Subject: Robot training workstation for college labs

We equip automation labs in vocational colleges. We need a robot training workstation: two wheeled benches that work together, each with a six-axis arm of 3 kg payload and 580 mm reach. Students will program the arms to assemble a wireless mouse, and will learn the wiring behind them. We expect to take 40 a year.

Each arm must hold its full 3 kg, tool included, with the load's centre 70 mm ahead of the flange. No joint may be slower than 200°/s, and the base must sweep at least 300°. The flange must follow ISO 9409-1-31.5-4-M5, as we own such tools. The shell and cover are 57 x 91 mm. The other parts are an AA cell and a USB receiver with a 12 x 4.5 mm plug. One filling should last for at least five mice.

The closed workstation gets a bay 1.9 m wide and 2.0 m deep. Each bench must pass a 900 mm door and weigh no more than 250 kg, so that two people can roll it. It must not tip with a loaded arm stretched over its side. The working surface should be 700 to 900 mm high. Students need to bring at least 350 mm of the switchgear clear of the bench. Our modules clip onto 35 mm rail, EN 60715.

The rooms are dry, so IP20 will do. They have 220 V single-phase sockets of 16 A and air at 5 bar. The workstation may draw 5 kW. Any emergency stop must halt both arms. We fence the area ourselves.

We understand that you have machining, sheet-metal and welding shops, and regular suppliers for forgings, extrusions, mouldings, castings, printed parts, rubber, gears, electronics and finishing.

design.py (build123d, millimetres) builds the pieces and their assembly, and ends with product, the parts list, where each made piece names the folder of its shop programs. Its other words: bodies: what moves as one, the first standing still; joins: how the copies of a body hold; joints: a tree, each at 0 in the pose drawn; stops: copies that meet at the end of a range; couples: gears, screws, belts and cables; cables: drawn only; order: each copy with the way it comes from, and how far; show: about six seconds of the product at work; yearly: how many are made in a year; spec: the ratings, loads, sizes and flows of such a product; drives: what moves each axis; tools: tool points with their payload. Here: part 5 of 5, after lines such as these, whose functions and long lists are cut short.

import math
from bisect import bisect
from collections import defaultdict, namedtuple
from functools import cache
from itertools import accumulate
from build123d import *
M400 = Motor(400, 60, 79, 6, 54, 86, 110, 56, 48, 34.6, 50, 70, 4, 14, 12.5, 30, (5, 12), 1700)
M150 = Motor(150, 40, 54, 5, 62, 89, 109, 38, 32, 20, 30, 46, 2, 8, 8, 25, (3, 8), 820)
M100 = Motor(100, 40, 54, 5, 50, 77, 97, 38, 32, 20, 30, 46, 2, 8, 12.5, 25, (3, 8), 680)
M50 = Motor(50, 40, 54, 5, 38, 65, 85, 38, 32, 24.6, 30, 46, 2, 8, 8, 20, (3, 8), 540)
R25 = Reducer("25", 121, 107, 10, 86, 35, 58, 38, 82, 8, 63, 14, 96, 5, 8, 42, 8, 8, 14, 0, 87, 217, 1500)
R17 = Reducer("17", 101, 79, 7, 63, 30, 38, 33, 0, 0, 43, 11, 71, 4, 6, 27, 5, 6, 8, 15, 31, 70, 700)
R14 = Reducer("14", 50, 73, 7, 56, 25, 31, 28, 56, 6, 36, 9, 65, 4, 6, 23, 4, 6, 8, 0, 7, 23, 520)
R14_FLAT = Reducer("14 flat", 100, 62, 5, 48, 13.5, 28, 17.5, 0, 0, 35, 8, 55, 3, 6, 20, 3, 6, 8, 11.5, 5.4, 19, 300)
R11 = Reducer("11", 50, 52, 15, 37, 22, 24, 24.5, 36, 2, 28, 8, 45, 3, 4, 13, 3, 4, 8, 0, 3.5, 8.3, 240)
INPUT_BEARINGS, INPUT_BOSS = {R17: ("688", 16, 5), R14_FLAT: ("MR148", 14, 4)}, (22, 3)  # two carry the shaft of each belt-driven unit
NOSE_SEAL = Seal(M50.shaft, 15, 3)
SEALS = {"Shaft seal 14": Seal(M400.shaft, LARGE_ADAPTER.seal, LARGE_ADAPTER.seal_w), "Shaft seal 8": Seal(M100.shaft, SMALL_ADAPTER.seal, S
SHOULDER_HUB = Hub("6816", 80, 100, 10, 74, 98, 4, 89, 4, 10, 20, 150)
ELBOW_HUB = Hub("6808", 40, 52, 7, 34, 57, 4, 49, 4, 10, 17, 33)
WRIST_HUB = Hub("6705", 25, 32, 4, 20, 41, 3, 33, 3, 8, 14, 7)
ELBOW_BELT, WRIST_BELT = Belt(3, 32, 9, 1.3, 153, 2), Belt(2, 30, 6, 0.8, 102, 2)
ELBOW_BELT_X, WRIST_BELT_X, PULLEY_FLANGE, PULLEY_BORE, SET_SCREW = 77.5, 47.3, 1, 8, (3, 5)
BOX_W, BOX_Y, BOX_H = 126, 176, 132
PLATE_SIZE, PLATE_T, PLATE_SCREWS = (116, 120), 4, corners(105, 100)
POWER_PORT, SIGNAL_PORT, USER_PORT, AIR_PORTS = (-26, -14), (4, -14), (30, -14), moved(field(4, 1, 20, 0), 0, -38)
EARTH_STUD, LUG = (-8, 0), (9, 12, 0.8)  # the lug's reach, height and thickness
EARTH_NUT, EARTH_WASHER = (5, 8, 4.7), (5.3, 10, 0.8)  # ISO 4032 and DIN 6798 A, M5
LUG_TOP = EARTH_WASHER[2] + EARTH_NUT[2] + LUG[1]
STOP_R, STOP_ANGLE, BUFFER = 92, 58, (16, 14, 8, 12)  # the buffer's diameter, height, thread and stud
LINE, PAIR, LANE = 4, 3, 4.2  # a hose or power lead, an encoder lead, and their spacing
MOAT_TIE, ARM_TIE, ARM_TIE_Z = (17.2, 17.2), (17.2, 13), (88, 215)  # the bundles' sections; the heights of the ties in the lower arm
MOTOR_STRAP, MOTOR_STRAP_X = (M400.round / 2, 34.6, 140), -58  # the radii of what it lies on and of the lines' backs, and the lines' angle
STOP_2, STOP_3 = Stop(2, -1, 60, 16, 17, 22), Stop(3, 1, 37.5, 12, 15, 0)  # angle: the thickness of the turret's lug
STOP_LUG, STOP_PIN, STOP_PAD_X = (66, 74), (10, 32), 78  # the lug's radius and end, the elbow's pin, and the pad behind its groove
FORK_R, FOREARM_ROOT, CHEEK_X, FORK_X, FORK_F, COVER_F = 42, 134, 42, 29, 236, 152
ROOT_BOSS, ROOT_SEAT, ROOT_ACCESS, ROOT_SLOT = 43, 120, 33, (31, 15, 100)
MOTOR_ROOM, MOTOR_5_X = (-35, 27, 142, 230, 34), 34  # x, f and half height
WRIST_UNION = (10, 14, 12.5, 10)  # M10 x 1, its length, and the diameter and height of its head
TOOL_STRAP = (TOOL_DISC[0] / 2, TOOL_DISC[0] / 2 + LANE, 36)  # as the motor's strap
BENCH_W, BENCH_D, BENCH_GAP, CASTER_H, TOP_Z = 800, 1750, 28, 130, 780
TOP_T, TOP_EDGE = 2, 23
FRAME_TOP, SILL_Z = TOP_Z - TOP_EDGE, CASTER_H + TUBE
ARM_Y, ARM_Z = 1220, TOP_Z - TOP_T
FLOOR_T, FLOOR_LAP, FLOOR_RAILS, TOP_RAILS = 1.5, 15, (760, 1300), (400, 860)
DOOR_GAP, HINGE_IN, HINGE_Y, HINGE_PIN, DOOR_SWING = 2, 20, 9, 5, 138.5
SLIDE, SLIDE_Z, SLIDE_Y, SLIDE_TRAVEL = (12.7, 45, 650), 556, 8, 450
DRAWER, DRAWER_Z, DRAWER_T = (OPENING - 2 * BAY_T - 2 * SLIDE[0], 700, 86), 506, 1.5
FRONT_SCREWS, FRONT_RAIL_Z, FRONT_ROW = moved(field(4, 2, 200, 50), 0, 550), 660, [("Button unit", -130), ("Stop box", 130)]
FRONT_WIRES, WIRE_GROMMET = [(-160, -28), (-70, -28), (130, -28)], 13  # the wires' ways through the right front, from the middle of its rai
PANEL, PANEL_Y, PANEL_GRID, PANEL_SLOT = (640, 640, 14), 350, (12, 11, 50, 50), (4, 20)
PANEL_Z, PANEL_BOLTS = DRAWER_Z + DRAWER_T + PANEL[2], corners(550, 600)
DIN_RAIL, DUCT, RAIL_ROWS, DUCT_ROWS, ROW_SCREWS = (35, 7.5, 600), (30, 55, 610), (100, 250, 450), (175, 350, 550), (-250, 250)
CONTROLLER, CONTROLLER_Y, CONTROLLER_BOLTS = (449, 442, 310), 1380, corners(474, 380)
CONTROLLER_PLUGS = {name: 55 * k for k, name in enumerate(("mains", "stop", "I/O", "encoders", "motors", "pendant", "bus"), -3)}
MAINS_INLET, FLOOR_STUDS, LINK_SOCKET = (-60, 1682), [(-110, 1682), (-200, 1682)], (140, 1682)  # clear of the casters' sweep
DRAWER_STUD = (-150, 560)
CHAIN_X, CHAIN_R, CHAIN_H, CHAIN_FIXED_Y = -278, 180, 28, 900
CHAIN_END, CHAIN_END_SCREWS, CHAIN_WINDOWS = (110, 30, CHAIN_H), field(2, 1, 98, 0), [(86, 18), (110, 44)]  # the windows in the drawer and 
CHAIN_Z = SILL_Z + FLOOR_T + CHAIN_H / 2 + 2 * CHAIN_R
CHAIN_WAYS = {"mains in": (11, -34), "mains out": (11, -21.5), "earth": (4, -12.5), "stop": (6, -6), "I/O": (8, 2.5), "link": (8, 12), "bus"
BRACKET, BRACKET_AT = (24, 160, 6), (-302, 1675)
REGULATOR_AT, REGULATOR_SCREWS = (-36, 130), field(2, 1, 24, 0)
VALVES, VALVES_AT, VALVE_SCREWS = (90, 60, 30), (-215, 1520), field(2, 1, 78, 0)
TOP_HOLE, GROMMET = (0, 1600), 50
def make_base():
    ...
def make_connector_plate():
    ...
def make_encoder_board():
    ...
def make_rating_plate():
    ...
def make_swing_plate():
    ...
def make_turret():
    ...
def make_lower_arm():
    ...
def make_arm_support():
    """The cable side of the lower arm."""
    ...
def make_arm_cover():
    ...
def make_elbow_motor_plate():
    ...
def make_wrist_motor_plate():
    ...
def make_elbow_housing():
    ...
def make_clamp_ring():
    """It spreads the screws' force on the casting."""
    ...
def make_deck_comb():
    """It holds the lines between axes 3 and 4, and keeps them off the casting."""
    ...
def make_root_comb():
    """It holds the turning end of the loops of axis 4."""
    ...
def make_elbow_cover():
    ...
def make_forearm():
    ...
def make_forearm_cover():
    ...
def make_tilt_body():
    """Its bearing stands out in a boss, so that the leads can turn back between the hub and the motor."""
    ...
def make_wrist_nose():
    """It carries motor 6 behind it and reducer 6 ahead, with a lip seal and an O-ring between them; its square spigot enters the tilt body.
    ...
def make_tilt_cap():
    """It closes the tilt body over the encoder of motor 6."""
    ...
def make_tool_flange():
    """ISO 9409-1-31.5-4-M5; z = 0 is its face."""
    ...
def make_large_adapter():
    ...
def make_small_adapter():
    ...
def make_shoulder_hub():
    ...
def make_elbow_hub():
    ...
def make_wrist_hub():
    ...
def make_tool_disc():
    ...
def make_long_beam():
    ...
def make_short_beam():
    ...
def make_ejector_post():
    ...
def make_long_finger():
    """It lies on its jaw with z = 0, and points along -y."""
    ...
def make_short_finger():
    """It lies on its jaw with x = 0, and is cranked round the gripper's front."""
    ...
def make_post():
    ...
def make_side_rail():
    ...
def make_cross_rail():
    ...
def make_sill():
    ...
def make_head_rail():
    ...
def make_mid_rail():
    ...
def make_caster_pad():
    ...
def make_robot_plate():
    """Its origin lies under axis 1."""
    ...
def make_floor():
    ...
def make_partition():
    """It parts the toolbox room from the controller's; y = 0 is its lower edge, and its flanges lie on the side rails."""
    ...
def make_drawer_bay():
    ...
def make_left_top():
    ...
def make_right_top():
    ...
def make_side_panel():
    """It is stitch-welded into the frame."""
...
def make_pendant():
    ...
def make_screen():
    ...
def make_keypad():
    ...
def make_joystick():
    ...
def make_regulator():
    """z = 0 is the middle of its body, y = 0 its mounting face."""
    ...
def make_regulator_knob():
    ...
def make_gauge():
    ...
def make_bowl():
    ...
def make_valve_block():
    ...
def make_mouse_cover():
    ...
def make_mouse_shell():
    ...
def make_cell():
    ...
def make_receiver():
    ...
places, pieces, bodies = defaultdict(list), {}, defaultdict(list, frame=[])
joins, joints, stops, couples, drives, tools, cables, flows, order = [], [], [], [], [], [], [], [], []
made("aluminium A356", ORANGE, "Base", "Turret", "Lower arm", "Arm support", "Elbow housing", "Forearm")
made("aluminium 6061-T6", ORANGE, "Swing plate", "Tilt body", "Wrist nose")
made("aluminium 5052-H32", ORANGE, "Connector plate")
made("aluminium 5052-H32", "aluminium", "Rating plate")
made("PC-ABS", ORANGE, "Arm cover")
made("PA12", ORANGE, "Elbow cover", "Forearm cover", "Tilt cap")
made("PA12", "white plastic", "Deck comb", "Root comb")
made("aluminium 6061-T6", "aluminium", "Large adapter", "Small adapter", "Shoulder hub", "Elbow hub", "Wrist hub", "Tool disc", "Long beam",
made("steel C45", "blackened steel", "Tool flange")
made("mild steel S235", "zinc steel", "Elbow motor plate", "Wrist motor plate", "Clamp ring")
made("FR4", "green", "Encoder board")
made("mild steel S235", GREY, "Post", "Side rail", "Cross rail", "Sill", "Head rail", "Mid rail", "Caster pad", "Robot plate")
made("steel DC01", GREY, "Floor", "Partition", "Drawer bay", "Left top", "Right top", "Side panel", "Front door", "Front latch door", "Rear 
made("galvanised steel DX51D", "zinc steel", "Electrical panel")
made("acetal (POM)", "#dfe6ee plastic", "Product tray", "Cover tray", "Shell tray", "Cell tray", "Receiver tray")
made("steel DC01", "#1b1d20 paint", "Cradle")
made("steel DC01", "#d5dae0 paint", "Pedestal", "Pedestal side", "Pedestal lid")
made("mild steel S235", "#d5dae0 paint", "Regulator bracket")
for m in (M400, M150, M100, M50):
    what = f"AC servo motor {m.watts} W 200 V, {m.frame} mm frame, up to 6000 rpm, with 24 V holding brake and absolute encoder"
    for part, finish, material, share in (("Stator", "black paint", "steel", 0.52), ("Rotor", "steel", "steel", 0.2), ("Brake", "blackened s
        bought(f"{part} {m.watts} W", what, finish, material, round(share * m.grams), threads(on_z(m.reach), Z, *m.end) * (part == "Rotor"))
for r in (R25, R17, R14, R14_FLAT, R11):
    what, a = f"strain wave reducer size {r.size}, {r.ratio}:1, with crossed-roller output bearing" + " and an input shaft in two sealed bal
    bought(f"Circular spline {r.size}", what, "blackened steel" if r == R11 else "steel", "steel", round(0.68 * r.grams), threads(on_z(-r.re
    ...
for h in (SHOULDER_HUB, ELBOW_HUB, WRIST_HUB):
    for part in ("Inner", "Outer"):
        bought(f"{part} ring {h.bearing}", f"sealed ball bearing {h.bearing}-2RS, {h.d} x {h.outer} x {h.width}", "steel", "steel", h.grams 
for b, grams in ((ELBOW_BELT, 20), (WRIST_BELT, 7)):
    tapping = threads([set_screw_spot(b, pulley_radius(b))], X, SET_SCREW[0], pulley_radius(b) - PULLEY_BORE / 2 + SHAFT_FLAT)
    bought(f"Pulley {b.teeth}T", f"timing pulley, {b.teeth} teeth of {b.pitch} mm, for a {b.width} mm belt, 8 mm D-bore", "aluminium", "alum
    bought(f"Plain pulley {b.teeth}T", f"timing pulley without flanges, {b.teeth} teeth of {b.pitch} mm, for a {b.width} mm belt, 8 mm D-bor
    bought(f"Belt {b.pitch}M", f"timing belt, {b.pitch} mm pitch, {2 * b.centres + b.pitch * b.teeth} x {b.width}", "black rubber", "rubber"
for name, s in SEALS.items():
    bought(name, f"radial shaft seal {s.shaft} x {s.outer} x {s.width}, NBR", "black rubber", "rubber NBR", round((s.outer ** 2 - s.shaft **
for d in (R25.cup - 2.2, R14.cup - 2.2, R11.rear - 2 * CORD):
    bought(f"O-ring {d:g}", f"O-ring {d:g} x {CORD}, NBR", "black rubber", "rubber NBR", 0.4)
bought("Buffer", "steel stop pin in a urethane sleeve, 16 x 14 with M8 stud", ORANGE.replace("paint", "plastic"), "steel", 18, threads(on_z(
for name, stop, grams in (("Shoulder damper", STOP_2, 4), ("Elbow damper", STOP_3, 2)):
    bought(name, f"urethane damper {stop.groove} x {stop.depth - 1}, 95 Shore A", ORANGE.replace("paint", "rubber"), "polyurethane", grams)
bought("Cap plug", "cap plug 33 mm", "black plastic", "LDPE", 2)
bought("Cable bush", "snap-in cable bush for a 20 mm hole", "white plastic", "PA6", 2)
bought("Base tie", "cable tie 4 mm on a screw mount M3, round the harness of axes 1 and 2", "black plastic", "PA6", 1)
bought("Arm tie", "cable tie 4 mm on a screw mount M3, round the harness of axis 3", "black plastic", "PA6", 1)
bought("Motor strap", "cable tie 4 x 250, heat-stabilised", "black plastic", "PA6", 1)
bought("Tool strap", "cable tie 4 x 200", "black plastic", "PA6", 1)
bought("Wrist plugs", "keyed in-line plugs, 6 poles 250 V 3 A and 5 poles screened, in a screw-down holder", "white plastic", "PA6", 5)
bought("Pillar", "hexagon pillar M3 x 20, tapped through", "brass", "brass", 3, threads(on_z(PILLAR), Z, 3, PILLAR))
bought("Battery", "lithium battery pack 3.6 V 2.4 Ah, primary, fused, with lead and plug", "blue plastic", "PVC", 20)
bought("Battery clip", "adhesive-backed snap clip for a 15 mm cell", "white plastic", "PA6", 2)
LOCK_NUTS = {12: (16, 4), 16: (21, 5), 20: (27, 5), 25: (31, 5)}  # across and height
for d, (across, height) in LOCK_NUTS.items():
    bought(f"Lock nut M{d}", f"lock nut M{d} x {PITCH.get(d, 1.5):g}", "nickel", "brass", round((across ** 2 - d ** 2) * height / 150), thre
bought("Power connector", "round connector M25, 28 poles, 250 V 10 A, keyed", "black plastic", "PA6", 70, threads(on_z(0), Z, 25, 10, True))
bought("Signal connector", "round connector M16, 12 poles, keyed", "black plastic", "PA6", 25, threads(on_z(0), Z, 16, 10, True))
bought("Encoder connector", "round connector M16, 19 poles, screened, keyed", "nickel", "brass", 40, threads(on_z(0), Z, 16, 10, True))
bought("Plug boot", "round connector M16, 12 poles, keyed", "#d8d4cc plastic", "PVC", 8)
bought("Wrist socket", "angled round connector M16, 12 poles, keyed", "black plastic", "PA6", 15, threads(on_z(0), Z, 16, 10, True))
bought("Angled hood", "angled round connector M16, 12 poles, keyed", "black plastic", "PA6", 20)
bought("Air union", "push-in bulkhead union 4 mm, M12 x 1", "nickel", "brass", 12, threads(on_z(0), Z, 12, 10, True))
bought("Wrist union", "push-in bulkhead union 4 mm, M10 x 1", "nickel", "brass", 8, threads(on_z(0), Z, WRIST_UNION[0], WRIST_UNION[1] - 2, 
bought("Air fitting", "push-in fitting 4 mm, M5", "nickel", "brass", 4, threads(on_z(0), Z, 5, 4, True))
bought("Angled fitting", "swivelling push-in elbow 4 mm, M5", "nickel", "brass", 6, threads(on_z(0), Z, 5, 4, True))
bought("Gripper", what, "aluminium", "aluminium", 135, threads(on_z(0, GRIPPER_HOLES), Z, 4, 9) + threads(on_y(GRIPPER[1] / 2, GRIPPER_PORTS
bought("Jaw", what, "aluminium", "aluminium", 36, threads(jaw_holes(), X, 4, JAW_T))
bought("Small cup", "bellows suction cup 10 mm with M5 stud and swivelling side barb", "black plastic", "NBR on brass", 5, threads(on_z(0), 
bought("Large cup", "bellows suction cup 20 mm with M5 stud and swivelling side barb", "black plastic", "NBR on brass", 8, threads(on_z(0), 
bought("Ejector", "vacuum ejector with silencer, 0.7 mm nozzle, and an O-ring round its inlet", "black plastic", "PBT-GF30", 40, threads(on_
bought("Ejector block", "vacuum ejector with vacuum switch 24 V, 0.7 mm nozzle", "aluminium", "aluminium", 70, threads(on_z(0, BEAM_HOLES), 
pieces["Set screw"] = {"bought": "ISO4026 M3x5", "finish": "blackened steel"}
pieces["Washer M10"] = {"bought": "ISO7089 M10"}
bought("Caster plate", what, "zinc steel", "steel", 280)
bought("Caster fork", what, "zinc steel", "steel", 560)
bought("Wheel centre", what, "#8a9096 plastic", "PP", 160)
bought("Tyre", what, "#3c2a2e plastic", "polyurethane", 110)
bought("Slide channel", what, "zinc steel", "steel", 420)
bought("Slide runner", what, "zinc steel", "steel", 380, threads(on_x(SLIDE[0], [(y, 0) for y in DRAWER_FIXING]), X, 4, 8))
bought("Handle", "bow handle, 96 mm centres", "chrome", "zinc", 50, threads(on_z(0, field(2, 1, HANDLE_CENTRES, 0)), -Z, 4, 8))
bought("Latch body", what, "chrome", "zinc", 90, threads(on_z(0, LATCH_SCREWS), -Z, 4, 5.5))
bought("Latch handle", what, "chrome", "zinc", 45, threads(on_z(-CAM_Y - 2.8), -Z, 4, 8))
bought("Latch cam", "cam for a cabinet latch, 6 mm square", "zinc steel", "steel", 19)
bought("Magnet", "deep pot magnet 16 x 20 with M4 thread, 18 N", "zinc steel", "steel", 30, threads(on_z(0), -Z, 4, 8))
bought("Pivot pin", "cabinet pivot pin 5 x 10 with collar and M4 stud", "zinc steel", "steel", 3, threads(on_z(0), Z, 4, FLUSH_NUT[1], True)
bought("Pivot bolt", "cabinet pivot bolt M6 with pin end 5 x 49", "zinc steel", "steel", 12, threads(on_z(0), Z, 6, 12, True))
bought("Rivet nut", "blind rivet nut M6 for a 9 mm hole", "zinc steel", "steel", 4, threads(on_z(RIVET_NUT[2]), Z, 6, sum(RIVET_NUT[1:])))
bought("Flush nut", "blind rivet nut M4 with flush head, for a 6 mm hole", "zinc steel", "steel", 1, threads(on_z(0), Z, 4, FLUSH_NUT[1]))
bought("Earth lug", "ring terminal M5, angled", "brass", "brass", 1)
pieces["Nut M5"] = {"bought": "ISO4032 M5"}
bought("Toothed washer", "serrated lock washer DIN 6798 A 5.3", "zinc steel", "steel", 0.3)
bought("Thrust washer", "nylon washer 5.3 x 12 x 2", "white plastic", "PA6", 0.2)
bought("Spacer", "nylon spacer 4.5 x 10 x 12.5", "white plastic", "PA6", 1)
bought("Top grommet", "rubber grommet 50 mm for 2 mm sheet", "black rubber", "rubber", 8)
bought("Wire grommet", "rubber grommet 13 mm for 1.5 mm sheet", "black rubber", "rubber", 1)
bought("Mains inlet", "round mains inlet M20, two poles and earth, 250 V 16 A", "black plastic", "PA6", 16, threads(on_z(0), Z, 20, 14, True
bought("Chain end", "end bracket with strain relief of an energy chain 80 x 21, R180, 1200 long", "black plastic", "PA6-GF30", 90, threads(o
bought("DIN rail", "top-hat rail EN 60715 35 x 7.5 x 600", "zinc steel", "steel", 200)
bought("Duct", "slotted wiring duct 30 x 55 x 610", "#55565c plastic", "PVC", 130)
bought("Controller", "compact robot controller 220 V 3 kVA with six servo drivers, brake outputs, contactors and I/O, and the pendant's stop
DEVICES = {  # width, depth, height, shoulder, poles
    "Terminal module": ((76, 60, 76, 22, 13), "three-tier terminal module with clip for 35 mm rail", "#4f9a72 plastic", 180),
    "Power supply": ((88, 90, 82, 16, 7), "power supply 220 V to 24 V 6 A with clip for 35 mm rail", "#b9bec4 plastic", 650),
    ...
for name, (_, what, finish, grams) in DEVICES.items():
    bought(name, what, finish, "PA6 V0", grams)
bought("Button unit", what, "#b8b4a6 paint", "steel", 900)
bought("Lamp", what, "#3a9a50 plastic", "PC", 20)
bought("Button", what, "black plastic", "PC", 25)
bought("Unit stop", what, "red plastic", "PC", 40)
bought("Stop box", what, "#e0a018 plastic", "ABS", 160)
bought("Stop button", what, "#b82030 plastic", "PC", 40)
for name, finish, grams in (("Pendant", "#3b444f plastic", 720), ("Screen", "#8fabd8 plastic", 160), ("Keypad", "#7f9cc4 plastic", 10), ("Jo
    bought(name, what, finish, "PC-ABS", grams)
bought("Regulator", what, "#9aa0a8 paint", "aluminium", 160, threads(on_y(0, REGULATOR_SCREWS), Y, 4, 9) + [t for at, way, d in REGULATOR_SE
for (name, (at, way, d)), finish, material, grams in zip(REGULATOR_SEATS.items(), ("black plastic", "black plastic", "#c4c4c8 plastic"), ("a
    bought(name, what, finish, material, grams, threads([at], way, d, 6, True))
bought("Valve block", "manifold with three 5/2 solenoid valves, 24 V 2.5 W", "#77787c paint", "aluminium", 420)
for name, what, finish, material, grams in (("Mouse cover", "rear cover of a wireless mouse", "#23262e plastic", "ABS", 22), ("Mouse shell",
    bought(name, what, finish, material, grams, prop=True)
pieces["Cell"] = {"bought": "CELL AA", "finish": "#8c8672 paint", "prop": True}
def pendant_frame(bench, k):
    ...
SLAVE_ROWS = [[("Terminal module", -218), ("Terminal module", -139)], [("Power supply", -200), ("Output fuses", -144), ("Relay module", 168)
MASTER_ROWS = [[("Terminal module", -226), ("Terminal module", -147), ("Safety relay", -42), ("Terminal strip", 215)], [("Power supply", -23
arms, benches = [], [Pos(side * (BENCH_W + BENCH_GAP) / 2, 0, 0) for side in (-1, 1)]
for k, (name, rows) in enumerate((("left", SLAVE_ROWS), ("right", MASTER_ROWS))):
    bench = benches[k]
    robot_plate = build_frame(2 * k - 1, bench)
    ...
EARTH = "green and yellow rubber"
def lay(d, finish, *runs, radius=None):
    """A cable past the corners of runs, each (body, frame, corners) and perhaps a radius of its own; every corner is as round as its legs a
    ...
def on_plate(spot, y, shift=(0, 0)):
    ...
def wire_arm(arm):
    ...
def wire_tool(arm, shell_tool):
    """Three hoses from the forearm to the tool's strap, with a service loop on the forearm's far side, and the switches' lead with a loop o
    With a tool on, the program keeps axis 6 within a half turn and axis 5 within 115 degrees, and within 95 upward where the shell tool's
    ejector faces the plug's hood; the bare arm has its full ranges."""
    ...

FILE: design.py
def wire_bench(k, bench, rows):
    drawer, deck, floor = f"{arms[k].name} drawer", PANEL_Z + DIN_RAIL[1], SILL_Z + FLOOR_T
    spots = {piece: (x, y) for y, row in zip((*RAIL_ROWS, 0), (*rows, FRONT_ROW)) for piece, x in row}
    back, port_z = CONTROLLER_Y + CONTROLLER[1] / 2 + 22, floor + 210
    fixed = lambda *run: ("frame", bench, run)
    plug = lambda name: [(CONTROLLER_PLUGS[name], y, z) for y, z in ((1690, port_z + 110), (1690, port_z), (back, port_z))]
    down = lambda u, v, z: [(TOP_HOLE[0] + u, TOP_HOLE[1] + v, z), (TOP_HOLE[0] + u, TOP_HOLE[1] + v, 640)]
    low, apex = CHAIN_Z - 2 * CHAIN_R, CHAIN_FIXED_Y + SLIDE_TRAVEL / 2 + 5 + CHAIN_R

    cable_lanes = iter([(8.5 * (1 - n % 3), PANEL_Z + 9 + 8.5 * (n // 3)) for n in range(9)])  # in the ducts, as (offset, height): the cables lie under the wires
    wire_lanes = iter([(LANE * (n % 5 - 2), PANEL_Z + 31.5 + LANE * (n // 5)) for n in range(25)])

    def to_duct(piece, side, shift, d, lane):
        """From a device's front (-1) or rear (1) terminals over the rim of the next duct, and down into its lane; the first row's duct lies behind it."""
        (x, y), (u, z), back_over = spots[piece], lane, side < 0 and spots[piece][1] < DUCT_ROWS[0]
        duct, x = u + min(DUCT_ROWS, key=lambda row: abs(row - y - 60 * side)), x + shift
        if piece not in DEVICES:  # it stands on the drawer's front, and its wires come in from behind
            level = FRONT_RAIL_Z + FRONT_WIRES[0][1]
            return [(x, -DRAWER_T - DIN_RAIL[1], level), (x, duct, level), (x, duct, z)]
        _, depth, height, shoulder, _ = DEVICES[piece][0]
        y, top = y + side * (depth / 2 - 5.5), max(deck + height - shoulder + 3.1 * d + 14 * back_over, z + 6.2 * d)
        return [(x, y, deck + height - shoulder), (x, y, top), (x, duct, top), (x, duct, z)]

    def out_of_duct(run, end, lane, y):
        """On along the duct, out of its left (-1) or right end, and beside the panel as far as y."""
        x = end * (DUCT[2] / 2 + 15 + lane[0])
        return [*run, (x, *run[-1][1:]), (x, y, lane[1])]

    def wire(a, b, colour):
        """One wire, or one sleeve of wires, between two terminals."""
        lane = next(wire_lanes)
        there, home = to_duct(*a, 4, lane), to_duct(*b, 4, lane)[::-1]
        if there[-1][1] != home[0][1]:
            there = out_of_duct(there, math.copysign(1, there[0][0] + home[0][0]), lane, home[0][1])
        elif abs(there[0][0] - home[0][0]) < 25:
            top = max(there[1][2], home[-2][2])
            there, home = [there[0], (*there[0][:2], top)], [(*home[-1][:2], top), home[-1]]
        lay(4, f"{colour} rubber", (drawer, bench, there + home), radius=13)

    def in_chain(x):
        """From the drawer's chain end through the partition's window and round the rolling bend, which gives the drawer its travel, to the end on the floor."""
        return [(drawer, bench, [(x, DRAWER[1] + CHAIN_END[1], CHAIN_Z)]), ("frame", bench, [(x, apex, CHAIN_Z), (x, apex, low), (x, CHAIN_FIXED_Y, low)], CHAIN_R)]

    def out_of_drawer(name, finish, piece, shift, *run, across=None):
        """Through the chain, then on the floor round the controller: along its side, behind it as far as x = across, and on along run."""
        d, u = CHAIN_WAYS[name]
        x, z, outer = CHAIN_X + u, floor + d / 2 + 0.2, CHAIN_WAYS["user"][1] - u
        front, side, rear = CHAIN_FIXED_Y - CHAIN_END[1] - 25 - outer, 265 + outer, 1591 + outer
        lying = [(x, front, low), (x + 90, front, z), (side, front, z), *([(side, 1480, z)] if across is None else [(side, rear, z), (across, rear, z)])]
        if piece == "Breaker":  # the mains flexes are too stiff for the duct, and pass over it
            inside = [*to_duct(piece, 1, shift, d, (0, 0))[:2], (x, 590, deck + 80)]
        else:
            inside = out_of_duct(to_duct(piece, 1, shift, max(d, 7), lane := next(cable_lanes)), -1, lane, 600)
        lay(d, finish, (drawer, bench, [*inside, (x, 672, CHAIN_Z)]), *in_chain(x), fixed(*lying, *run), radius=max(3.3 * d, 24))

    def to_controller(name, socket, finish, piece, shift):
        out_of_drawer(name, finish, piece, shift, *plug(socket)[1:], across=CONTROLLER_PLUGS[socket])

    def to_floor(name, finish, piece, shift, spot, height):
        x, y = spot
        out_of_drawer(name, finish, piece, shift, (x + 80, y, floor + 95), (x, y, floor + 95), (x, y, floor + height), across=x + 80)

    for u in (-33, 0, 33):
        lay(CHAIN_H, "black plastic", *in_chain(CHAIN_X + u))
    lugs = [(x + LUG[0], y) for x, y in FLOOR_STUDS]
    to_floor("mains in", "black rubber", "Breaker", -8, MAINS_INLET, 14 - FLOOR_T)
    pin = (MAINS_INLET[0] - 7.5, MAINS_INLET[1])
    lay(4, EARTH, fixed((*lugs[0], floor + LUG_TOP), (*lugs[0], floor + 50), (*pin, floor + 50), (*pin, SILL_Z + 14)))
    to_floor("earth", EARTH, "Terminal strip", 58, lugs[1], LUG_TOP)
    to_floor("link", "grey rubber", "Terminal strip", 0, LINK_SOCKET, 10 - FLOOR_T)
    to_controller("mains out", "mains", "black rubber", "Breaker", 8)
    to_controller("stop", "stop", "yellow rubber", "Safety relay", -12)
    to_controller("I/O", "I/O", "grey rubber", "Terminal module", -20)
    to_controller("bus", "bus", "violet rubber", "PLC" if k else "Terminal strip", -30)
    out_of_drawer("valves", "grey rubber", "Relay module", 0, (265, 1500, 600), *down(-14, 0, 826)[::-1], (-120, VALVES_AT[1] + 20, 800), (VALVES_AT[0] + 30, VALVES_AT[1] + 20, 800))
    out_of_drawer("user", "grey rubber", "Terminal module", 10, (255, 1490, 610), *down(-8, -12, 826)[::-1], on_base(USER_PORT, 1490), on_base(USER_PORT, 34))
    lug = (DRAWER_STUD[0] + LUG[0], DRAWER[1] - DRAWER_T - LUG_TOP, DRAWER_STUD[1])
    lane = next(wire_lanes)
    lay(4, EARTH, (drawer, bench, [*out_of_duct(to_duct("Terminal strip", 1, 50, 4, lane), 1, lane, 620), (lug[0], 620, lug[2]), lug]), radius=13)
    outer = rows[0][0][1] - rows[0][1][1]  # the first of the two terminal modules takes the outputs
    links = [("Breaker", -1, -8, "Fuse holder", -1, 0, "red"), ("Fuse holder", 1, 0, "Power supply", 1, 30, "red"), ("Breaker", -1, 8, "Power supply", 1, 18, "blue"), ("Terminal strip", -1, 58, "Power supply", 1, 6, "green and yellow"),
             ("Power supply", -1, 12, "Output fuses", -1, 0, "brown"), ("Power supply", -1, -12, "Terminal strip", -1, -52, "blue"),
             ("Output fuses", 1, 4, "Terminal strip", -1, -44, "brown"), ("Output fuses", 1, -4, "Terminal module", 1, 22, "brown"), ("Terminal strip", -1, -30, "Terminal module", 1, 30, "blue"),
             ("Terminal strip", 1, -52, "Relay module", 1, -60, "blue"), ("Terminal strip", 1, -44, "Safety relay", 1, 25, "blue"), ("Terminal strip", 1, 15, "Safety relay", 1, 8, "yellow"),
             ("Terminal module", 1, -32, "Terminal module", 1, outer + 20, "grey"), ("Terminal module", 1, outer, "Relay module", -1, -30, "grey")]
    links += [("Terminal strip", 1, 30, "PLC", -1, -65, "blue"), ("Terminal strip", 1, 38, "PLC", 1, -44, "violet"), ("PLC", -1, -36, "Terminal module", 1, -6, "grey"), ("PLC", 1, 50, "Relay module", 1, -40, "grey"),
              ("PLC", -1, 50, "Button unit", 1, -30, "grey"), ("PLC", -1, 0, "Safety relay", 1, -25, "grey"), ("Safety relay", -1, 8, "Button unit", 1, 60, "yellow"), ("Safety relay", -1, 25, "Stop box", 1, 0, "yellow")] * k
    for link in links:
        wire(link[:3], link[3:6], link[6])
    lay(13, "black rubber", fixed(on_base(POWER_PORT, 52), on_base(POWER_PORT, 1500), *down(8, -7, 830), *plug("motors")), radius=45)
    lay(8, "black rubber", fixed(on_base(SIGNAL_PORT, 34), on_base(SIGNAL_PORT, 1500), *down(-3, 2, 836), *plug("encoders")), radius=40)
    regulator = Vector(BRACKET_AT[0] + REGULATOR_AT[0], BRACKET_AT[1] - 21, TOP_Z + REGULATOR_AT[1])
    x, y = VALVES_AT
    lay(6, "#5a8fb0 plastic", fixed(regulator + (30, 0, 0), regulator + (52, 0, 0), regulator + (34, -6, -122), (x - 76, y, 787), (x - VALVES[0] / 2, y, 786)))
    for n, (port, outlet) in enumerate(zip(AIR_PORTS[2::-1], (21, 4.5, -4.5))):  # the ejector's hose, then the gripper's two
        u, _, z = on_base(port, 12)
        lay(LINE, "blue plastic", fixed((x + outlet, y - 45, 800), (x + outlet, y - 68 + 4 * n, 798), (u - 40, 1456 + 5 * n, 792), (u, 1446 + 5 * n, z), on_base(port, 12)))
    boot = pendant_frame(bench, k) * Pos(-136, -15, 22)
    x, y, r = COILS[k]
    coil = [(x + r * math.cos(a), y + r * math.sin(a), TOP_Z + 5 + 1.6 * abs(a - math.pi)) for a in (math.pi * (1 + (1 - 2 * k) * turn / 3) for turn in range(15 - 2 * k))]
    lay(8, "#c8303a rubber", ("frame", boot, [(0, 0, 0), (-34, 0, 0)]), fixed(*PENDANT_LEADS[k], *coil, *down(8 * k - 2, 13, 846), *plug("pendant")), radius=90)


def on_base(port, y):
    """A point in line with a connector of the arm's base; a small y counts from the plate."""
    x, _, z = on_plate(port, 0)
    return x, y if y > ARM_Y else ARM_Y + BOX_Y + PLATE_T + y, ARM_Z + z


COILS, PENDANT_LEADS = [(-222, 1330, 112), (205, 1290, 100)], [[(-420, 1300, 836), (-388, 1470, 785), (-310, 1450, 785)], [(96, 1190, 846)]]
for k, rows in enumerate((SLAVE_ROWS, MASTER_ROWS)):
    wire_arm(arms[k])
    wire_tool(arms[k], bool(k))
    wire_bench(k, benches[k], rows)
drop = [(*LINK_SOCKET, SILL_Z - 34), (*LINK_SOCKET, 100), (LINK_SOCKET[0], 1480, 100)]
lay(CHAIN_WAYS["link"][0], "grey rubber", ("frame", benches[0], drop), ("frame", benches[1], drop[::-1]), radius=40)


OVER_COVER, AT_COVER = (14.2, 57, 20.8, 14.5, -78.1, -3.1), (14.2, 68.7, 14.1, 14.3, -83, -1.8)
OVER_PRODUCT, AT_PRODUCT = (-32.6, 57.6, 13.3, -34.1, -74, 10.6), (-32.6, 70.4, 6.1, -33.4, -78.6, 7.4)
OVER_RECEIVER, AT_RECEIVER = (11.9, 62.5, -18.3, 0, 45.8, 11.9), (11.9, 69.4, -20.8, 0, 41.4, 11.9)
OVER_SHELL, AT_SHELL = (-5.7, 53.5, -8.6, 0, 45.1, -95.7), (-5.7, 62.6, -10.5, 0, 37.9, -95.7)


def move(seconds, **poses):
    angles = {f"{name} axis {k}": a for name, pose in poses.items() for k, a in enumerate(pose[:6], 1)}
    return {"move": angles | {f"{name} jaw {k}": pose[6] for name, pose in poses.items() for k in (1, 2)}, "seconds": seconds}


if __name__ == "__main__":
    assembly = Compound(children=[
        *[at * make_base() for at in places["Base"]],  # Base
        *[at * make_turret() for at in places["Turret"]],  # Turret
        *[at * make_lower_arm() for at in places["Lower arm"]],  # Lower arm
        *[at * make_arm_support() for at in places["Arm support"]],  # Arm support
        *[at * make_elbow_housing() for at in places["Elbow housing"]],  # Elbow housing
        *[at * make_forearm() for at in places["Forearm"]],  # Forearm
        *[at * make_swing_plate() for at in places["Swing plate"]],  # Swing plate
        *[at * make_tilt_body() for at in places["Tilt body"]],  # Tilt body
        *[at * make_wrist_nose() for at in places["Wrist nose"]],  # Wrist nose
        *[at * make_connector_plate() for at in places["Connector plate"]],  # Connector plate
        *[at * make_rating_plate() for at in places["Rating plate"]],  # Rating plate
        *[at * make_arm_cover() for at in places["Arm cover"]],  # Arm cover
        *[at * make_elbow_cover() for at in places["Elbow cover"]],  # Elbow cover
        *[at * make_forearm_cover() for at in places["Forearm cover"]],  # Forearm cover
        *[at * make_tilt_cap() for at in places["Tilt cap"]],  # Tilt cap
        *[at * make_deck_comb() for at in places["Deck comb"]],  # Deck comb
        *[at * make_root_comb() for at in places["Root comb"]],  # Root comb
        *[at * make_large_adapter() for at in places["Large adapter"]],  # Large adapter
        *[at * make_small_adapter() for at in places["Small adapter"]],  # Small adapter
        *[at * make_shoulder_hub() for at in places["Shoulder hub"]],  # Shoulder hub
        *[at * make_elbow_hub() for at in places["Elbow hub"]],  # Elbow hub
        *[at * make_wrist_hub() for at in places["Wrist hub"]],  # Wrist hub
        *[at * make_tool_disc() for at in places["Tool disc"]],  # Tool disc
        *[at * make_long_beam() for at in places["Long beam"]],  # Long beam
        *[at * make_short_beam() for at in places["Short beam"]],  # Short beam
        *[at * make_ejector_post() for at in places["Ejector post"]],  # Ejector post
        *[at * make_long_finger() for at in places["Long finger"]],  # Long finger
        *[at * make_short_finger() for at in places["Short finger"]],  # Short finger
        *[at * make_tool_flange() for at in places["Tool flange"]],  # Tool flange
        *[at * make_elbow_motor_plate() for at in places["Elbow motor plate"]],  # Elbow motor plate
        *[at * make_wrist_motor_plate() for at in places["Wrist motor plate"]],  # Wrist motor plate
        *[at * make_clamp_ring() for at in places["Clamp ring"]],  # Clamp ring
        *[at * make_encoder_board() for at in places["Encoder board"]],  # Encoder board
        *[at * make_post() for at in places["Post"]],  # Post
        *[at * make_side_rail() for at in places["Side rail"]],  # Side rail
        *[at * make_cross_rail() for at in places["Cross rail"]],  # Cross rail
        *[at * make_sill() for at in places["Sill"]],  # Sill
        *[at * make_head_rail() for at in places["Head rail"]],  # Head rail
        *[at * make_mid_rail() for at in places["Mid rail"]],  # Mid rail
        *[at * make_caster_pad() for at in places["Caster pad"]],  # Caster pad
        *[at * make_robot_plate() for at in places["Robot plate"]],  # Robot plate
        *[at * make_floor() for at in places["Floor"]],  # Floor
        *[at * make_partition() for at in places["Partition"]],  # Partition
        *[at * make_drawer_bay() for at in places["Drawer bay"]],  # Drawer bay
        *[at * make_left_top() for at in places["Left top"]],  # Left top
        *[at * make_right_top() for at in places["Right top"]],  # Right top
        *[at * make_side_panel() for at in places["Side panel"]],  # Side panel
        *[at * make_front_door() for at in places["Front door"]],  # Front door
        *[at * make_front_latch_door() for at in places["Front latch door"]],  # Front latch door
        *[at * make_rear_door() for at in places["Rear door"]],  # Rear door
        *[at * make_rear_latch_door() for at in places["Rear latch door"]],  # Rear latch door
        *[at * make_front_door_post() for at in places["Front door post"]],  # Front door post
        *[at * make_rear_door_post() for at in places["Rear door post"]],  # Rear door post
        *[at * make_drawer() for at in places["Drawer"]],  # Drawer
        *[at * make_left_drawer_front() for at in places["Left drawer front"]],  # Left drawer front
        *[at * make_right_drawer_front() for at in places["Right drawer front"]],  # Right drawer front
        *[at * make_electrical_panel() for at in places["Electrical panel"]],  # Electrical panel
        *[at * make_product_tray() for at in places["Product tray"]],  # Product tray
        *[at * make_cover_tray() for at in places["Cover tray"]],  # Cover tray
        *[at * make_shell_tray() for at in places["Shell tray"]],  # Shell tray
        *[at * make_cell_tray() for at in places["Cell tray"]],  # Cell tray
        *[at * make_receiver_tray() for at in places["Receiver tray"]],  # Receiver tray
        *[at * make_cradle() for at in places["Cradle"]],  # Cradle
        *[at * make_pedestal() for at in places["Pedestal"]],  # Pedestal
        *[at * make_pedestal_side() for at in places["Pedestal side"]],  # Pedestal side
        *[at * make_pedestal_lid() for at in places["Pedestal lid"]],  # Pedestal lid
        *[at * make_regulator_bracket() for at in places["Regulator bracket"]],  # Regulator bracket
        *[at * make_stator(M400) for at in places["Stator 400 W"]],  # Stator 400 W
        *[at * make_rotor(M400) for at in places["Rotor 400 W"]],  # Rotor 400 W
        *[at * make_brake(M400) for at in places["Brake 400 W"]],  # Brake 400 W
        *[at * make_encoder(M400) for at in places["Encoder 400 W"]],  # Encoder 400 W
        *[at * make_stator(M150) for at in places["Stator 150 W"]],  # Stator 150 W
        *[at * make_rotor(M150) for at in places["Rotor 150 W"]],  # Rotor 150 W
        *[at * make_brake(M150) for at in places["Brake 150 W"]],  # Brake 150 W
        *[at * make_encoder(M150) for at in places["Encoder 150 W"]],  # Encoder 150 W
        *[at * make_stator(M100) for at in places["Stator 100 W"]],  # Stator 100 W
        *[at * make_rotor(M100) for at in places["Rotor 100 W"]],  # Rotor 100 W
        *[at * make_brake(M100) for at in places["Brake 100 W"]],  # Brake 100 W
        *[at * make_encoder(M100) for at in places["Encoder 100 W"]],  # Encoder 100 W
        *[at * make_stator(M50) for at in places["Stator 50 W"]],  # Stator 50 W
        *[at * make_rotor(M50) for at in places["Rotor 50 W"]],  # Rotor 50 W
        *[at * make_brake(M50) for at in places["Brake 50 W"]],  # Brake 50 W
        *[at * make_encoder(M50) for at in places["Encoder 50 W"]],  # Encoder 50 W
        *[at * make_circular_spline(R25) for at in places["Circular spline 25"]],  # Circular spline 25
        *[at * make_flexspline(R25) for at in places["Flexspline 25"]],  # Flexspline 25
        *[at * make_wave_generator(R25) for at in places["Wave generator 25"]],  # Wave generator 25
        *[at * make_circular_spline(R17) for at in places["Circular spline 17"]],  # Circular spline 17
        *[at * make_flexspline(R17) for at in places["Flexspline 17"]],  # Flexspline 17
        *[at * make_wave_generator(R17) for at in places["Wave generator 17"]],  # Wave generator 17
        *[at * make_ring(R17.bore + 0.06, *INPUT_BEARINGS[R17][1:]) for at in places["Input bearing 688"]],  # Input bearing 688
        *[at * make_circular_spline(R14) for at in places["Circular spline 14"]],  # Circular spline 14
        *[at * make_flexspline(R14) for at in places["Flexspline 14"]],  # Flexspline 14
        *[at * make_wave_generator(R14) for at in places["Wave generator 14"]],  # Wave generator 14
        *[at * make_circular_spline(R14_FLAT) for at in places["Circular spline 14 flat"]],  # Circular spline 14 flat
        *[at * make_flexspline(R14_FLAT) for at in places["Flexspline 14 flat"]],  # Flexspline 14 flat
        *[at * make_wave_generator(R14_FLAT) for at in places["Wave generator 14 flat"]],  # Wave generator 14 flat
        *[at * make_ring(R14_FLAT.bore + 0.06, *INPUT_BEARINGS[R14_FLAT][1:]) for at in places["Input bearing MR148"]],  # Input bearing MR148
        *[at * make_circular_spline(R11) for at in places["Circular spline 11"]],  # Circular spline 11
        *[at * make_flexspline(R11) for at in places["Flexspline 11"]],  # Flexspline 11
        *[at * make_wave_generator(R11) for at in places["Wave generator 11"]],  # Wave generator 11
        *[at * make_bearing_ring(SHOULDER_HUB, False) for at in places["Inner ring 6816"]],  # Inner ring 6816
        *[at * make_bearing_ring(SHOULDER_HUB, True) for at in places["Outer ring 6816"]],  # Outer ring 6816
        *[at * make_bearing_ring(ELBOW_HUB, False) for at in places["Inner ring 6808"]],  # Inner ring 6808
        *[at * make_bearing_ring(ELBOW_HUB, True) for at in places["Outer ring 6808"]],  # Outer ring 6808
        *[at * make_bearing_ring(WRIST_HUB, False) for at in places["Inner ring 6705"]],  # Inner ring 6705
        *[at * make_bearing_ring(WRIST_HUB, True) for at in places["Outer ring 6705"]],  # Outer ring 6705
        *[at * make_pulley(ELBOW_BELT) for at in places["Pulley 32T"]],  # Pulley 32T
        *[at * make_pulley(ELBOW_BELT, False) for at in places["Plain pulley 32T"]],  # Plain pulley 32T
        *[at * make_belt(ELBOW_BELT) for at in places["Belt 3M"]],  # Belt 3M
        *[at * make_pulley(WRIST_BELT) for at in places["Pulley 30T"]],  # Pulley 30T
        *[at * make_pulley(WRIST_BELT, False) for at in places["Plain pulley 30T"]],  # Plain pulley 30T
        *[at * make_belt(WRIST_BELT) for at in places["Belt 2M"]],  # Belt 2M
        *[at * make_shaft_seal(SEALS["Shaft seal 14"]) for at in places["Shaft seal 14"]],  # Shaft seal 14
        *[at * make_o_ring(60.8) for at in places["O-ring 60.8"]],  # O-ring 60.8
        *[at * make_shaft_seal(SEALS["Shaft seal 8"]) for at in places["Shaft seal 8"]],  # Shaft seal 8
        *[at * make_o_ring(33.8) for at in places["O-ring 33.8"]],  # O-ring 33.8
        *[at * make_shaft_seal(NOSE_SEAL) for at in places["Nose seal"]],  # Nose seal

        *[at * make_o_ring(33) for at in places["O-ring 33"]],  # O-ring 33
        *[at * make_buffer(*BUFFER) for at in places["Buffer"]],  # Buffer
        *[at * make_damper(STOP_2) for at in places["Shoulder damper"]],  # Shoulder damper
        *[at * make_damper(STOP_3) for at in places["Elbow damper"]],  # Elbow damper
        *[at * make_cap_plug(ROOT_ACCESS, FORK_F - MOTOR_ROOM[3]) for at in places["Cap plug"]],  # Cap plug
        *[at * make_cable_bush() for at in places["Cable bush"]],  # Cable bush
        *[at * make_cable_tie(*MOAT_TIE) for at in places["Base tie"]],  # Base tie
        *[at * make_cable_tie(*ARM_TIE) for at in places["Arm tie"]],  # Arm tie
        *[at * make_strap(*MOTOR_STRAP) for at in places["Motor strap"]],  # Motor strap
        *[at * make_strap(*TOOL_STRAP) for at in places["Tool strap"]],  # Tool strap
        *[at * make_wrist_plugs() for at in places["Wrist plugs"]],  # Wrist plugs
        *[at * make_pillar() for at in places["Pillar"]],  # Pillar
        *[at * make_battery() for at in places["Battery"]],  # Battery
        *[at * make_battery_clip() for at in places["Battery clip"]],  # Battery clip
        *[at * make_ring(12, *LOCK_NUTS[12]) for at in places["Lock nut M12"]],  # Lock nut M12
        *[at * make_ring(16, *LOCK_NUTS[16]) for at in places["Lock nut M16"]],  # Lock nut M16
        *[at * make_ring(20, *LOCK_NUTS[20]) for at in places["Lock nut M20"]],  # Lock nut M20
        *[at * make_ring(25, *LOCK_NUTS[25]) for at in places["Lock nut M25"]],  # Lock nut M25
        *[at * make_connector(25, 10, 52) for at in places["Power connector"]],  # Power connector
        *[at * make_connector(16, 10, 34) for at in places["Signal connector"]],  # Signal connector
        *[at * make_connector(16, 10, 34) for at in places["Encoder connector"]],  # Encoder connector
        *[at * make_plug_boot() for at in places["Plug boot"]],  # Plug boot
        *[at * make_connector(16, 10, 12) for at in places["Wrist socket"]],  # Wrist socket
        *[at * make_angled_hood() for at in places["Angled hood"]],  # Angled hood
        *[at * make_union(12, 12, 15, 12) for at in places["Air union"]],  # Air union
        *[at * make_union(*WRIST_UNION) for at in places["Wrist union"]],  # Wrist union
        *[at * make_fitting(5, 4, 9, 14) for at in places["Air fitting"]],  # Air fitting
        *[at * make_angled_fitting() for at in places["Angled fitting"]],  # Angled fitting
        *[at * make_gripper() for at in places["Gripper"]],  # Gripper
        *[at * make_jaw() for at in places["Jaw"]],  # Jaw
        *[at * make_cup(10, 14) for at in places["Small cup"]],  # Small cup
        *[at * make_cup(20, 24) for at in places["Large cup"]],  # Large cup
        *[at * make_ejector() for at in places["Ejector"]],  # Ejector
        *[at * make_ejector_block() for at in places["Ejector block"]],  # Ejector block
        *[at * make_set_screw(*SET_SCREW) for at in places["Set screw"]],  # Set screw
        *[at * make_ring(10.5, 20, 2) for at in places["Washer M10"]],  # Washer M10
        *[at * make_caster_plate() for at in places["Caster plate"]],  # Caster plate
        *[at * make_caster_fork() for at in places["Caster fork"]],  # Caster fork
        *[at * make_wheel_centre() for at in places["Wheel centre"]],  # Wheel centre
        *[at * make_tyre() for at in places["Tyre"]],  # Tyre
        *[at * make_slide_channel() for at in places["Slide channel"]],  # Slide channel
        *[at * make_slide_runner() for at in places["Slide runner"]],  # Slide runner
        *[at * make_handle() for at in places["Handle"]],  # Handle
        *[at * make_latch_body() for at in places["Latch body"]],  # Latch body
        *[at * make_latch_handle() for at in places["Latch handle"]],  # Latch handle
        *[at * make_latch_cam() for at in places["Latch cam"]],  # Latch cam
        *[at * make_magnet() for at in places["Magnet"]],  # Magnet
        *[at * make_pivot_pin() for at in places["Pivot pin"]],  # Pivot pin
        *[at * make_pivot_bolt() for at in places["Pivot bolt"]],  # Pivot bolt
        *[at * make_rivet_nut() for at in places["Rivet nut"]],  # Rivet nut
        *[at * make_flush_nut() for at in places["Flush nut"]],  # Flush nut
        *[at * make_earth_lug() for at in places["Earth lug"]],  # Earth lug
        *[at * make_nut(*EARTH_NUT) for at in places["Nut M5"]],  # Nut M5
        *[at * make_ring(*EARTH_WASHER) for at in places["Toothed washer"]],  # Toothed washer
        *[at * make_ring(5.3, 12, DOOR_GAP) for at in places["Thrust washer"]],  # Thrust washer
        *[at * make_ring(4.5, 10, PANEL[2] - DRAWER_T) for at in places["Spacer"]],  # Spacer
        *[at * make_grommet(GROMMET, TOP_T) for at in places["Top grommet"]],  # Top grommet
        *[at * make_grommet(WIRE_GROMMET, DRAWER_T) for at in places["Wire grommet"]],  # Wire grommet
        *[at * make_mains_inlet() for at in places["Mains inlet"]],  # Mains inlet
        *[at * make_chain_end() for at in places["Chain end"]],  # Chain end
        *[at * make_din_rail() for at in places["DIN rail"]],  # DIN rail
        *[at * make_duct() for at in places["Duct"]],  # Duct
        *[at * make_controller() for at in places["Controller"]],  # Controller
        *[at * make_device(*DEVICES["Terminal module"][0]) for at in places["Terminal module"]],  # Terminal module
        *[at * make_device(*DEVICES["Power supply"][0]) for at in places["Power supply"]],  # Power supply
        *[at * make_device(*DEVICES["Relay module"][0]) for at in places["Relay module"]],  # Relay module
        *[at * make_device(*DEVICES["Safety relay"][0]) for at in places["Safety relay"]],  # Safety relay
        *[at * make_device(*DEVICES["Terminal strip"][0]) for at in places["Terminal strip"]],  # Terminal strip
        *[at * make_device(*DEVICES["Breaker"][0]) for at in places["Breaker"]],  # Breaker
        *[at * make_device(*DEVICES["Fuse holder"][0]) for at in places["Fuse holder"]],  # Fuse holder
        *[at * make_device(*DEVICES["Output fuses"][0]) for at in places["Output fuses"]],  # Output fuses
        *[at * make_device(*DEVICES["PLC"][0]) for at in places["PLC"]],  # PLC
        *[at * make_rail_box(BUTTON_UNIT) for at in places["Button unit"]],  # Button unit
        *[at * make_button(24, 3, 8) for at in places["Lamp"]],  # Lamp
        *[at * make_button(26, 4, 8) for at in places["Button"]],  # Button
        *[at * make_button(32, 8, 12) for at in places["Unit stop"]],  # Unit stop
        *[at * make_rail_box(STOP_BOX) for at in places["Stop box"]],  # Stop box
        *[at * make_button(42, 14, 20) for at in places["Stop button"]],  # Stop button
        *[at * make_pendant() for at in places["Pendant"]],  # Pendant
        *[at * make_screen() for at in places["Screen"]],  # Screen
        *[at * make_keypad() for at in places["Keypad"]],  # Keypad
        *[at * make_joystick() for at in places["Joystick"]],  # Joystick
        *[at * make_button(32, 8, 14) for at in places["Pendant stop"]],  # Pendant stop
        *[at * make_regulator() for at in places["Regulator"]],  # Regulator
        *[at * make_regulator_knob() for at in places["Regulator knob"]],  # Regulator knob
        *[at * make_gauge() for at in places["Gauge"]],  # Gauge
        *[at * make_bowl() for at in places["Bowl"]],  # Bowl
        *[at * make_valve_block() for at in places["Valve block"]],  # Valve block
        *[at * make_mouse_cover() for at in places["Mouse cover"]],  # Mouse cover
        *[at * make_mouse_shell() for at in places["Mouse shell"]],  # Mouse shell
        *[at * make_receiver() for at in places["Receiver"]],  # Receiver
        *[at * make_cell() for at in places["Cell"]],  # Cell
        *[at * make_button_screw(4, 12) for at in places["Button screw M4x12"]],  # Button screw M4x12
        *[at * make_button_screw(4, 8) for at in places["Button screw M4x8"]],  # Button screw M4x8
        *[at * make_tapping_screw(4.2, 22) for at in places["Tapping screw 4.2x22"]],  # Tapping screw 4.2x22
        *[at * make_tapping_screw(4.2, 9.5) for at in places["Tapping screw 4.2x9.5"]],  # Tapping screw 4.2x9.5
        *[at * make_button_screw(4, 6) for at in places["Button screw M4x6"]],  # Button screw M4x6
        *[at * make_button_screw(8, 12) for at in places["Button screw M8x12"]],  # Button screw M8x12
        *[at * make_screw(4, 12) for at in places["Screw M4x12"]],  # Screw M4x12
        *[at * make_screw(4, 14) for at in places["Screw M4x14"]],  # Screw M4x14
        *[at * make_screw(5, 20) for at in places["Screw M5x20"]],  # Screw M5x20
        *[at * make_screw(5, 12) for at in places["Screw M5x12"]],  # Screw M5x12
        *[at * make_button_screw(3, 10) for at in places["Button screw M3x10"]],  # Button screw M3x10
        *[at * make_button_screw(3, 6) for at in places["Button screw M3x6"]],  # Button screw M3x6
        *[at * make_dowel(6, 12) for at in places["Dowel 6x12"]],  # Dowel 6x12
        *[at * make_screw(8, 20) for at in places["Screw M8x20"]],  # Screw M8x20
        *[at * make_screw(5, 16) for at in places["Screw M5x16"]],  # Screw M5x16
        *[at * make_screw(4, 10) for at in places["Screw M4x10"]],  # Screw M4x10
        *[at * make_screw(3, 12) for at in places["Screw M3x12"]],  # Screw M3x12
        *[at * make_screw(4, 16) for at in places["Screw M4x16"]],  # Screw M4x16
        *[at * make_screw(3, 10) for at in places["Screw M3x10"]],  # Screw M3x10
        *[at * make_screw(3, 8) for at in places["Screw M3x8"]],  # Screw M3x8
        *[at * make_screw(3, 20) for at in places["Screw M3x20"]],  # Screw M3x20
        *[at * make_screw(3, 14) for at in places["Screw M3x14"]],  # Screw M3x14
        *[at * make_dowel(5, 12) for at in places["Dowel 5x12"]],  # Dowel 5x12
        *[at * make_dowel(*STOP_PIN) for at in places["Dowel 10x32"]],  # Dowel 10x32
        *[at * make_screw(4, 20) for at in places["Screw M4x20"]],  # Screw M4x20
        *[at * make_screw(10, 25) for at in places["Screw M10x25"]],  # Screw M10x25
        *[at * make_button_screw(4, 16) for at in places["Button screw M4x16"]],  # Button screw M4x16
        *[at * make_screw(4, 25) for at in places["Screw M4x25"]],  # Screw M4x25
    ])

product = {
    "name": "Industrial robot training workstation",
    "yearly": 40,
    "pieces": pieces, "bodies": bodies, "joins": joins, "joints": joints, "stops": stops, "couples": couples,
    "drives": drives, "tools": tools, "cables": cables, "order": order,
    "show": [
        move(1.0, left=(*OVER_COVER, 0), right=(*OVER_RECEIVER, 0)),
        move(0.4, left=(*AT_COVER, 0), right=(*AT_RECEIVER, 0)),
        move(0.3, left=(*AT_COVER, 6.3), right=(*AT_RECEIVER, 4.6)),
        move(0.4, left=(*OVER_COVER, 6.3), right=(*OVER_RECEIVER, 4.6)),
        move(0.8, left=(*OVER_PRODUCT, 6.3), right=(*OVER_SHELL, 4.6)),
        move(0.4, left=(*AT_PRODUCT, 6.3), right=(*AT_SHELL, 4.6)),
        move(0.3, left=(*AT_PRODUCT, 0), right=(*AT_SHELL, 0)),
        move(0.4, left=(*OVER_PRODUCT, 0), right=(*OVER_SHELL, 0)),
        move(1.2, left=(37, 0, 30, -59, -68, 32, 0), right=(-50, 15, 25, 42, -60, -15, 0)),
        move(1.0, left=(0,) * 7, right=(0,) * 7)],
    "spec": {"grams": 432600, "size": [2 * BENCH_W + BENCH_GAP, None, None], "volts": 220, "watts": 5000, "ip": 20, "flows": flows},
}
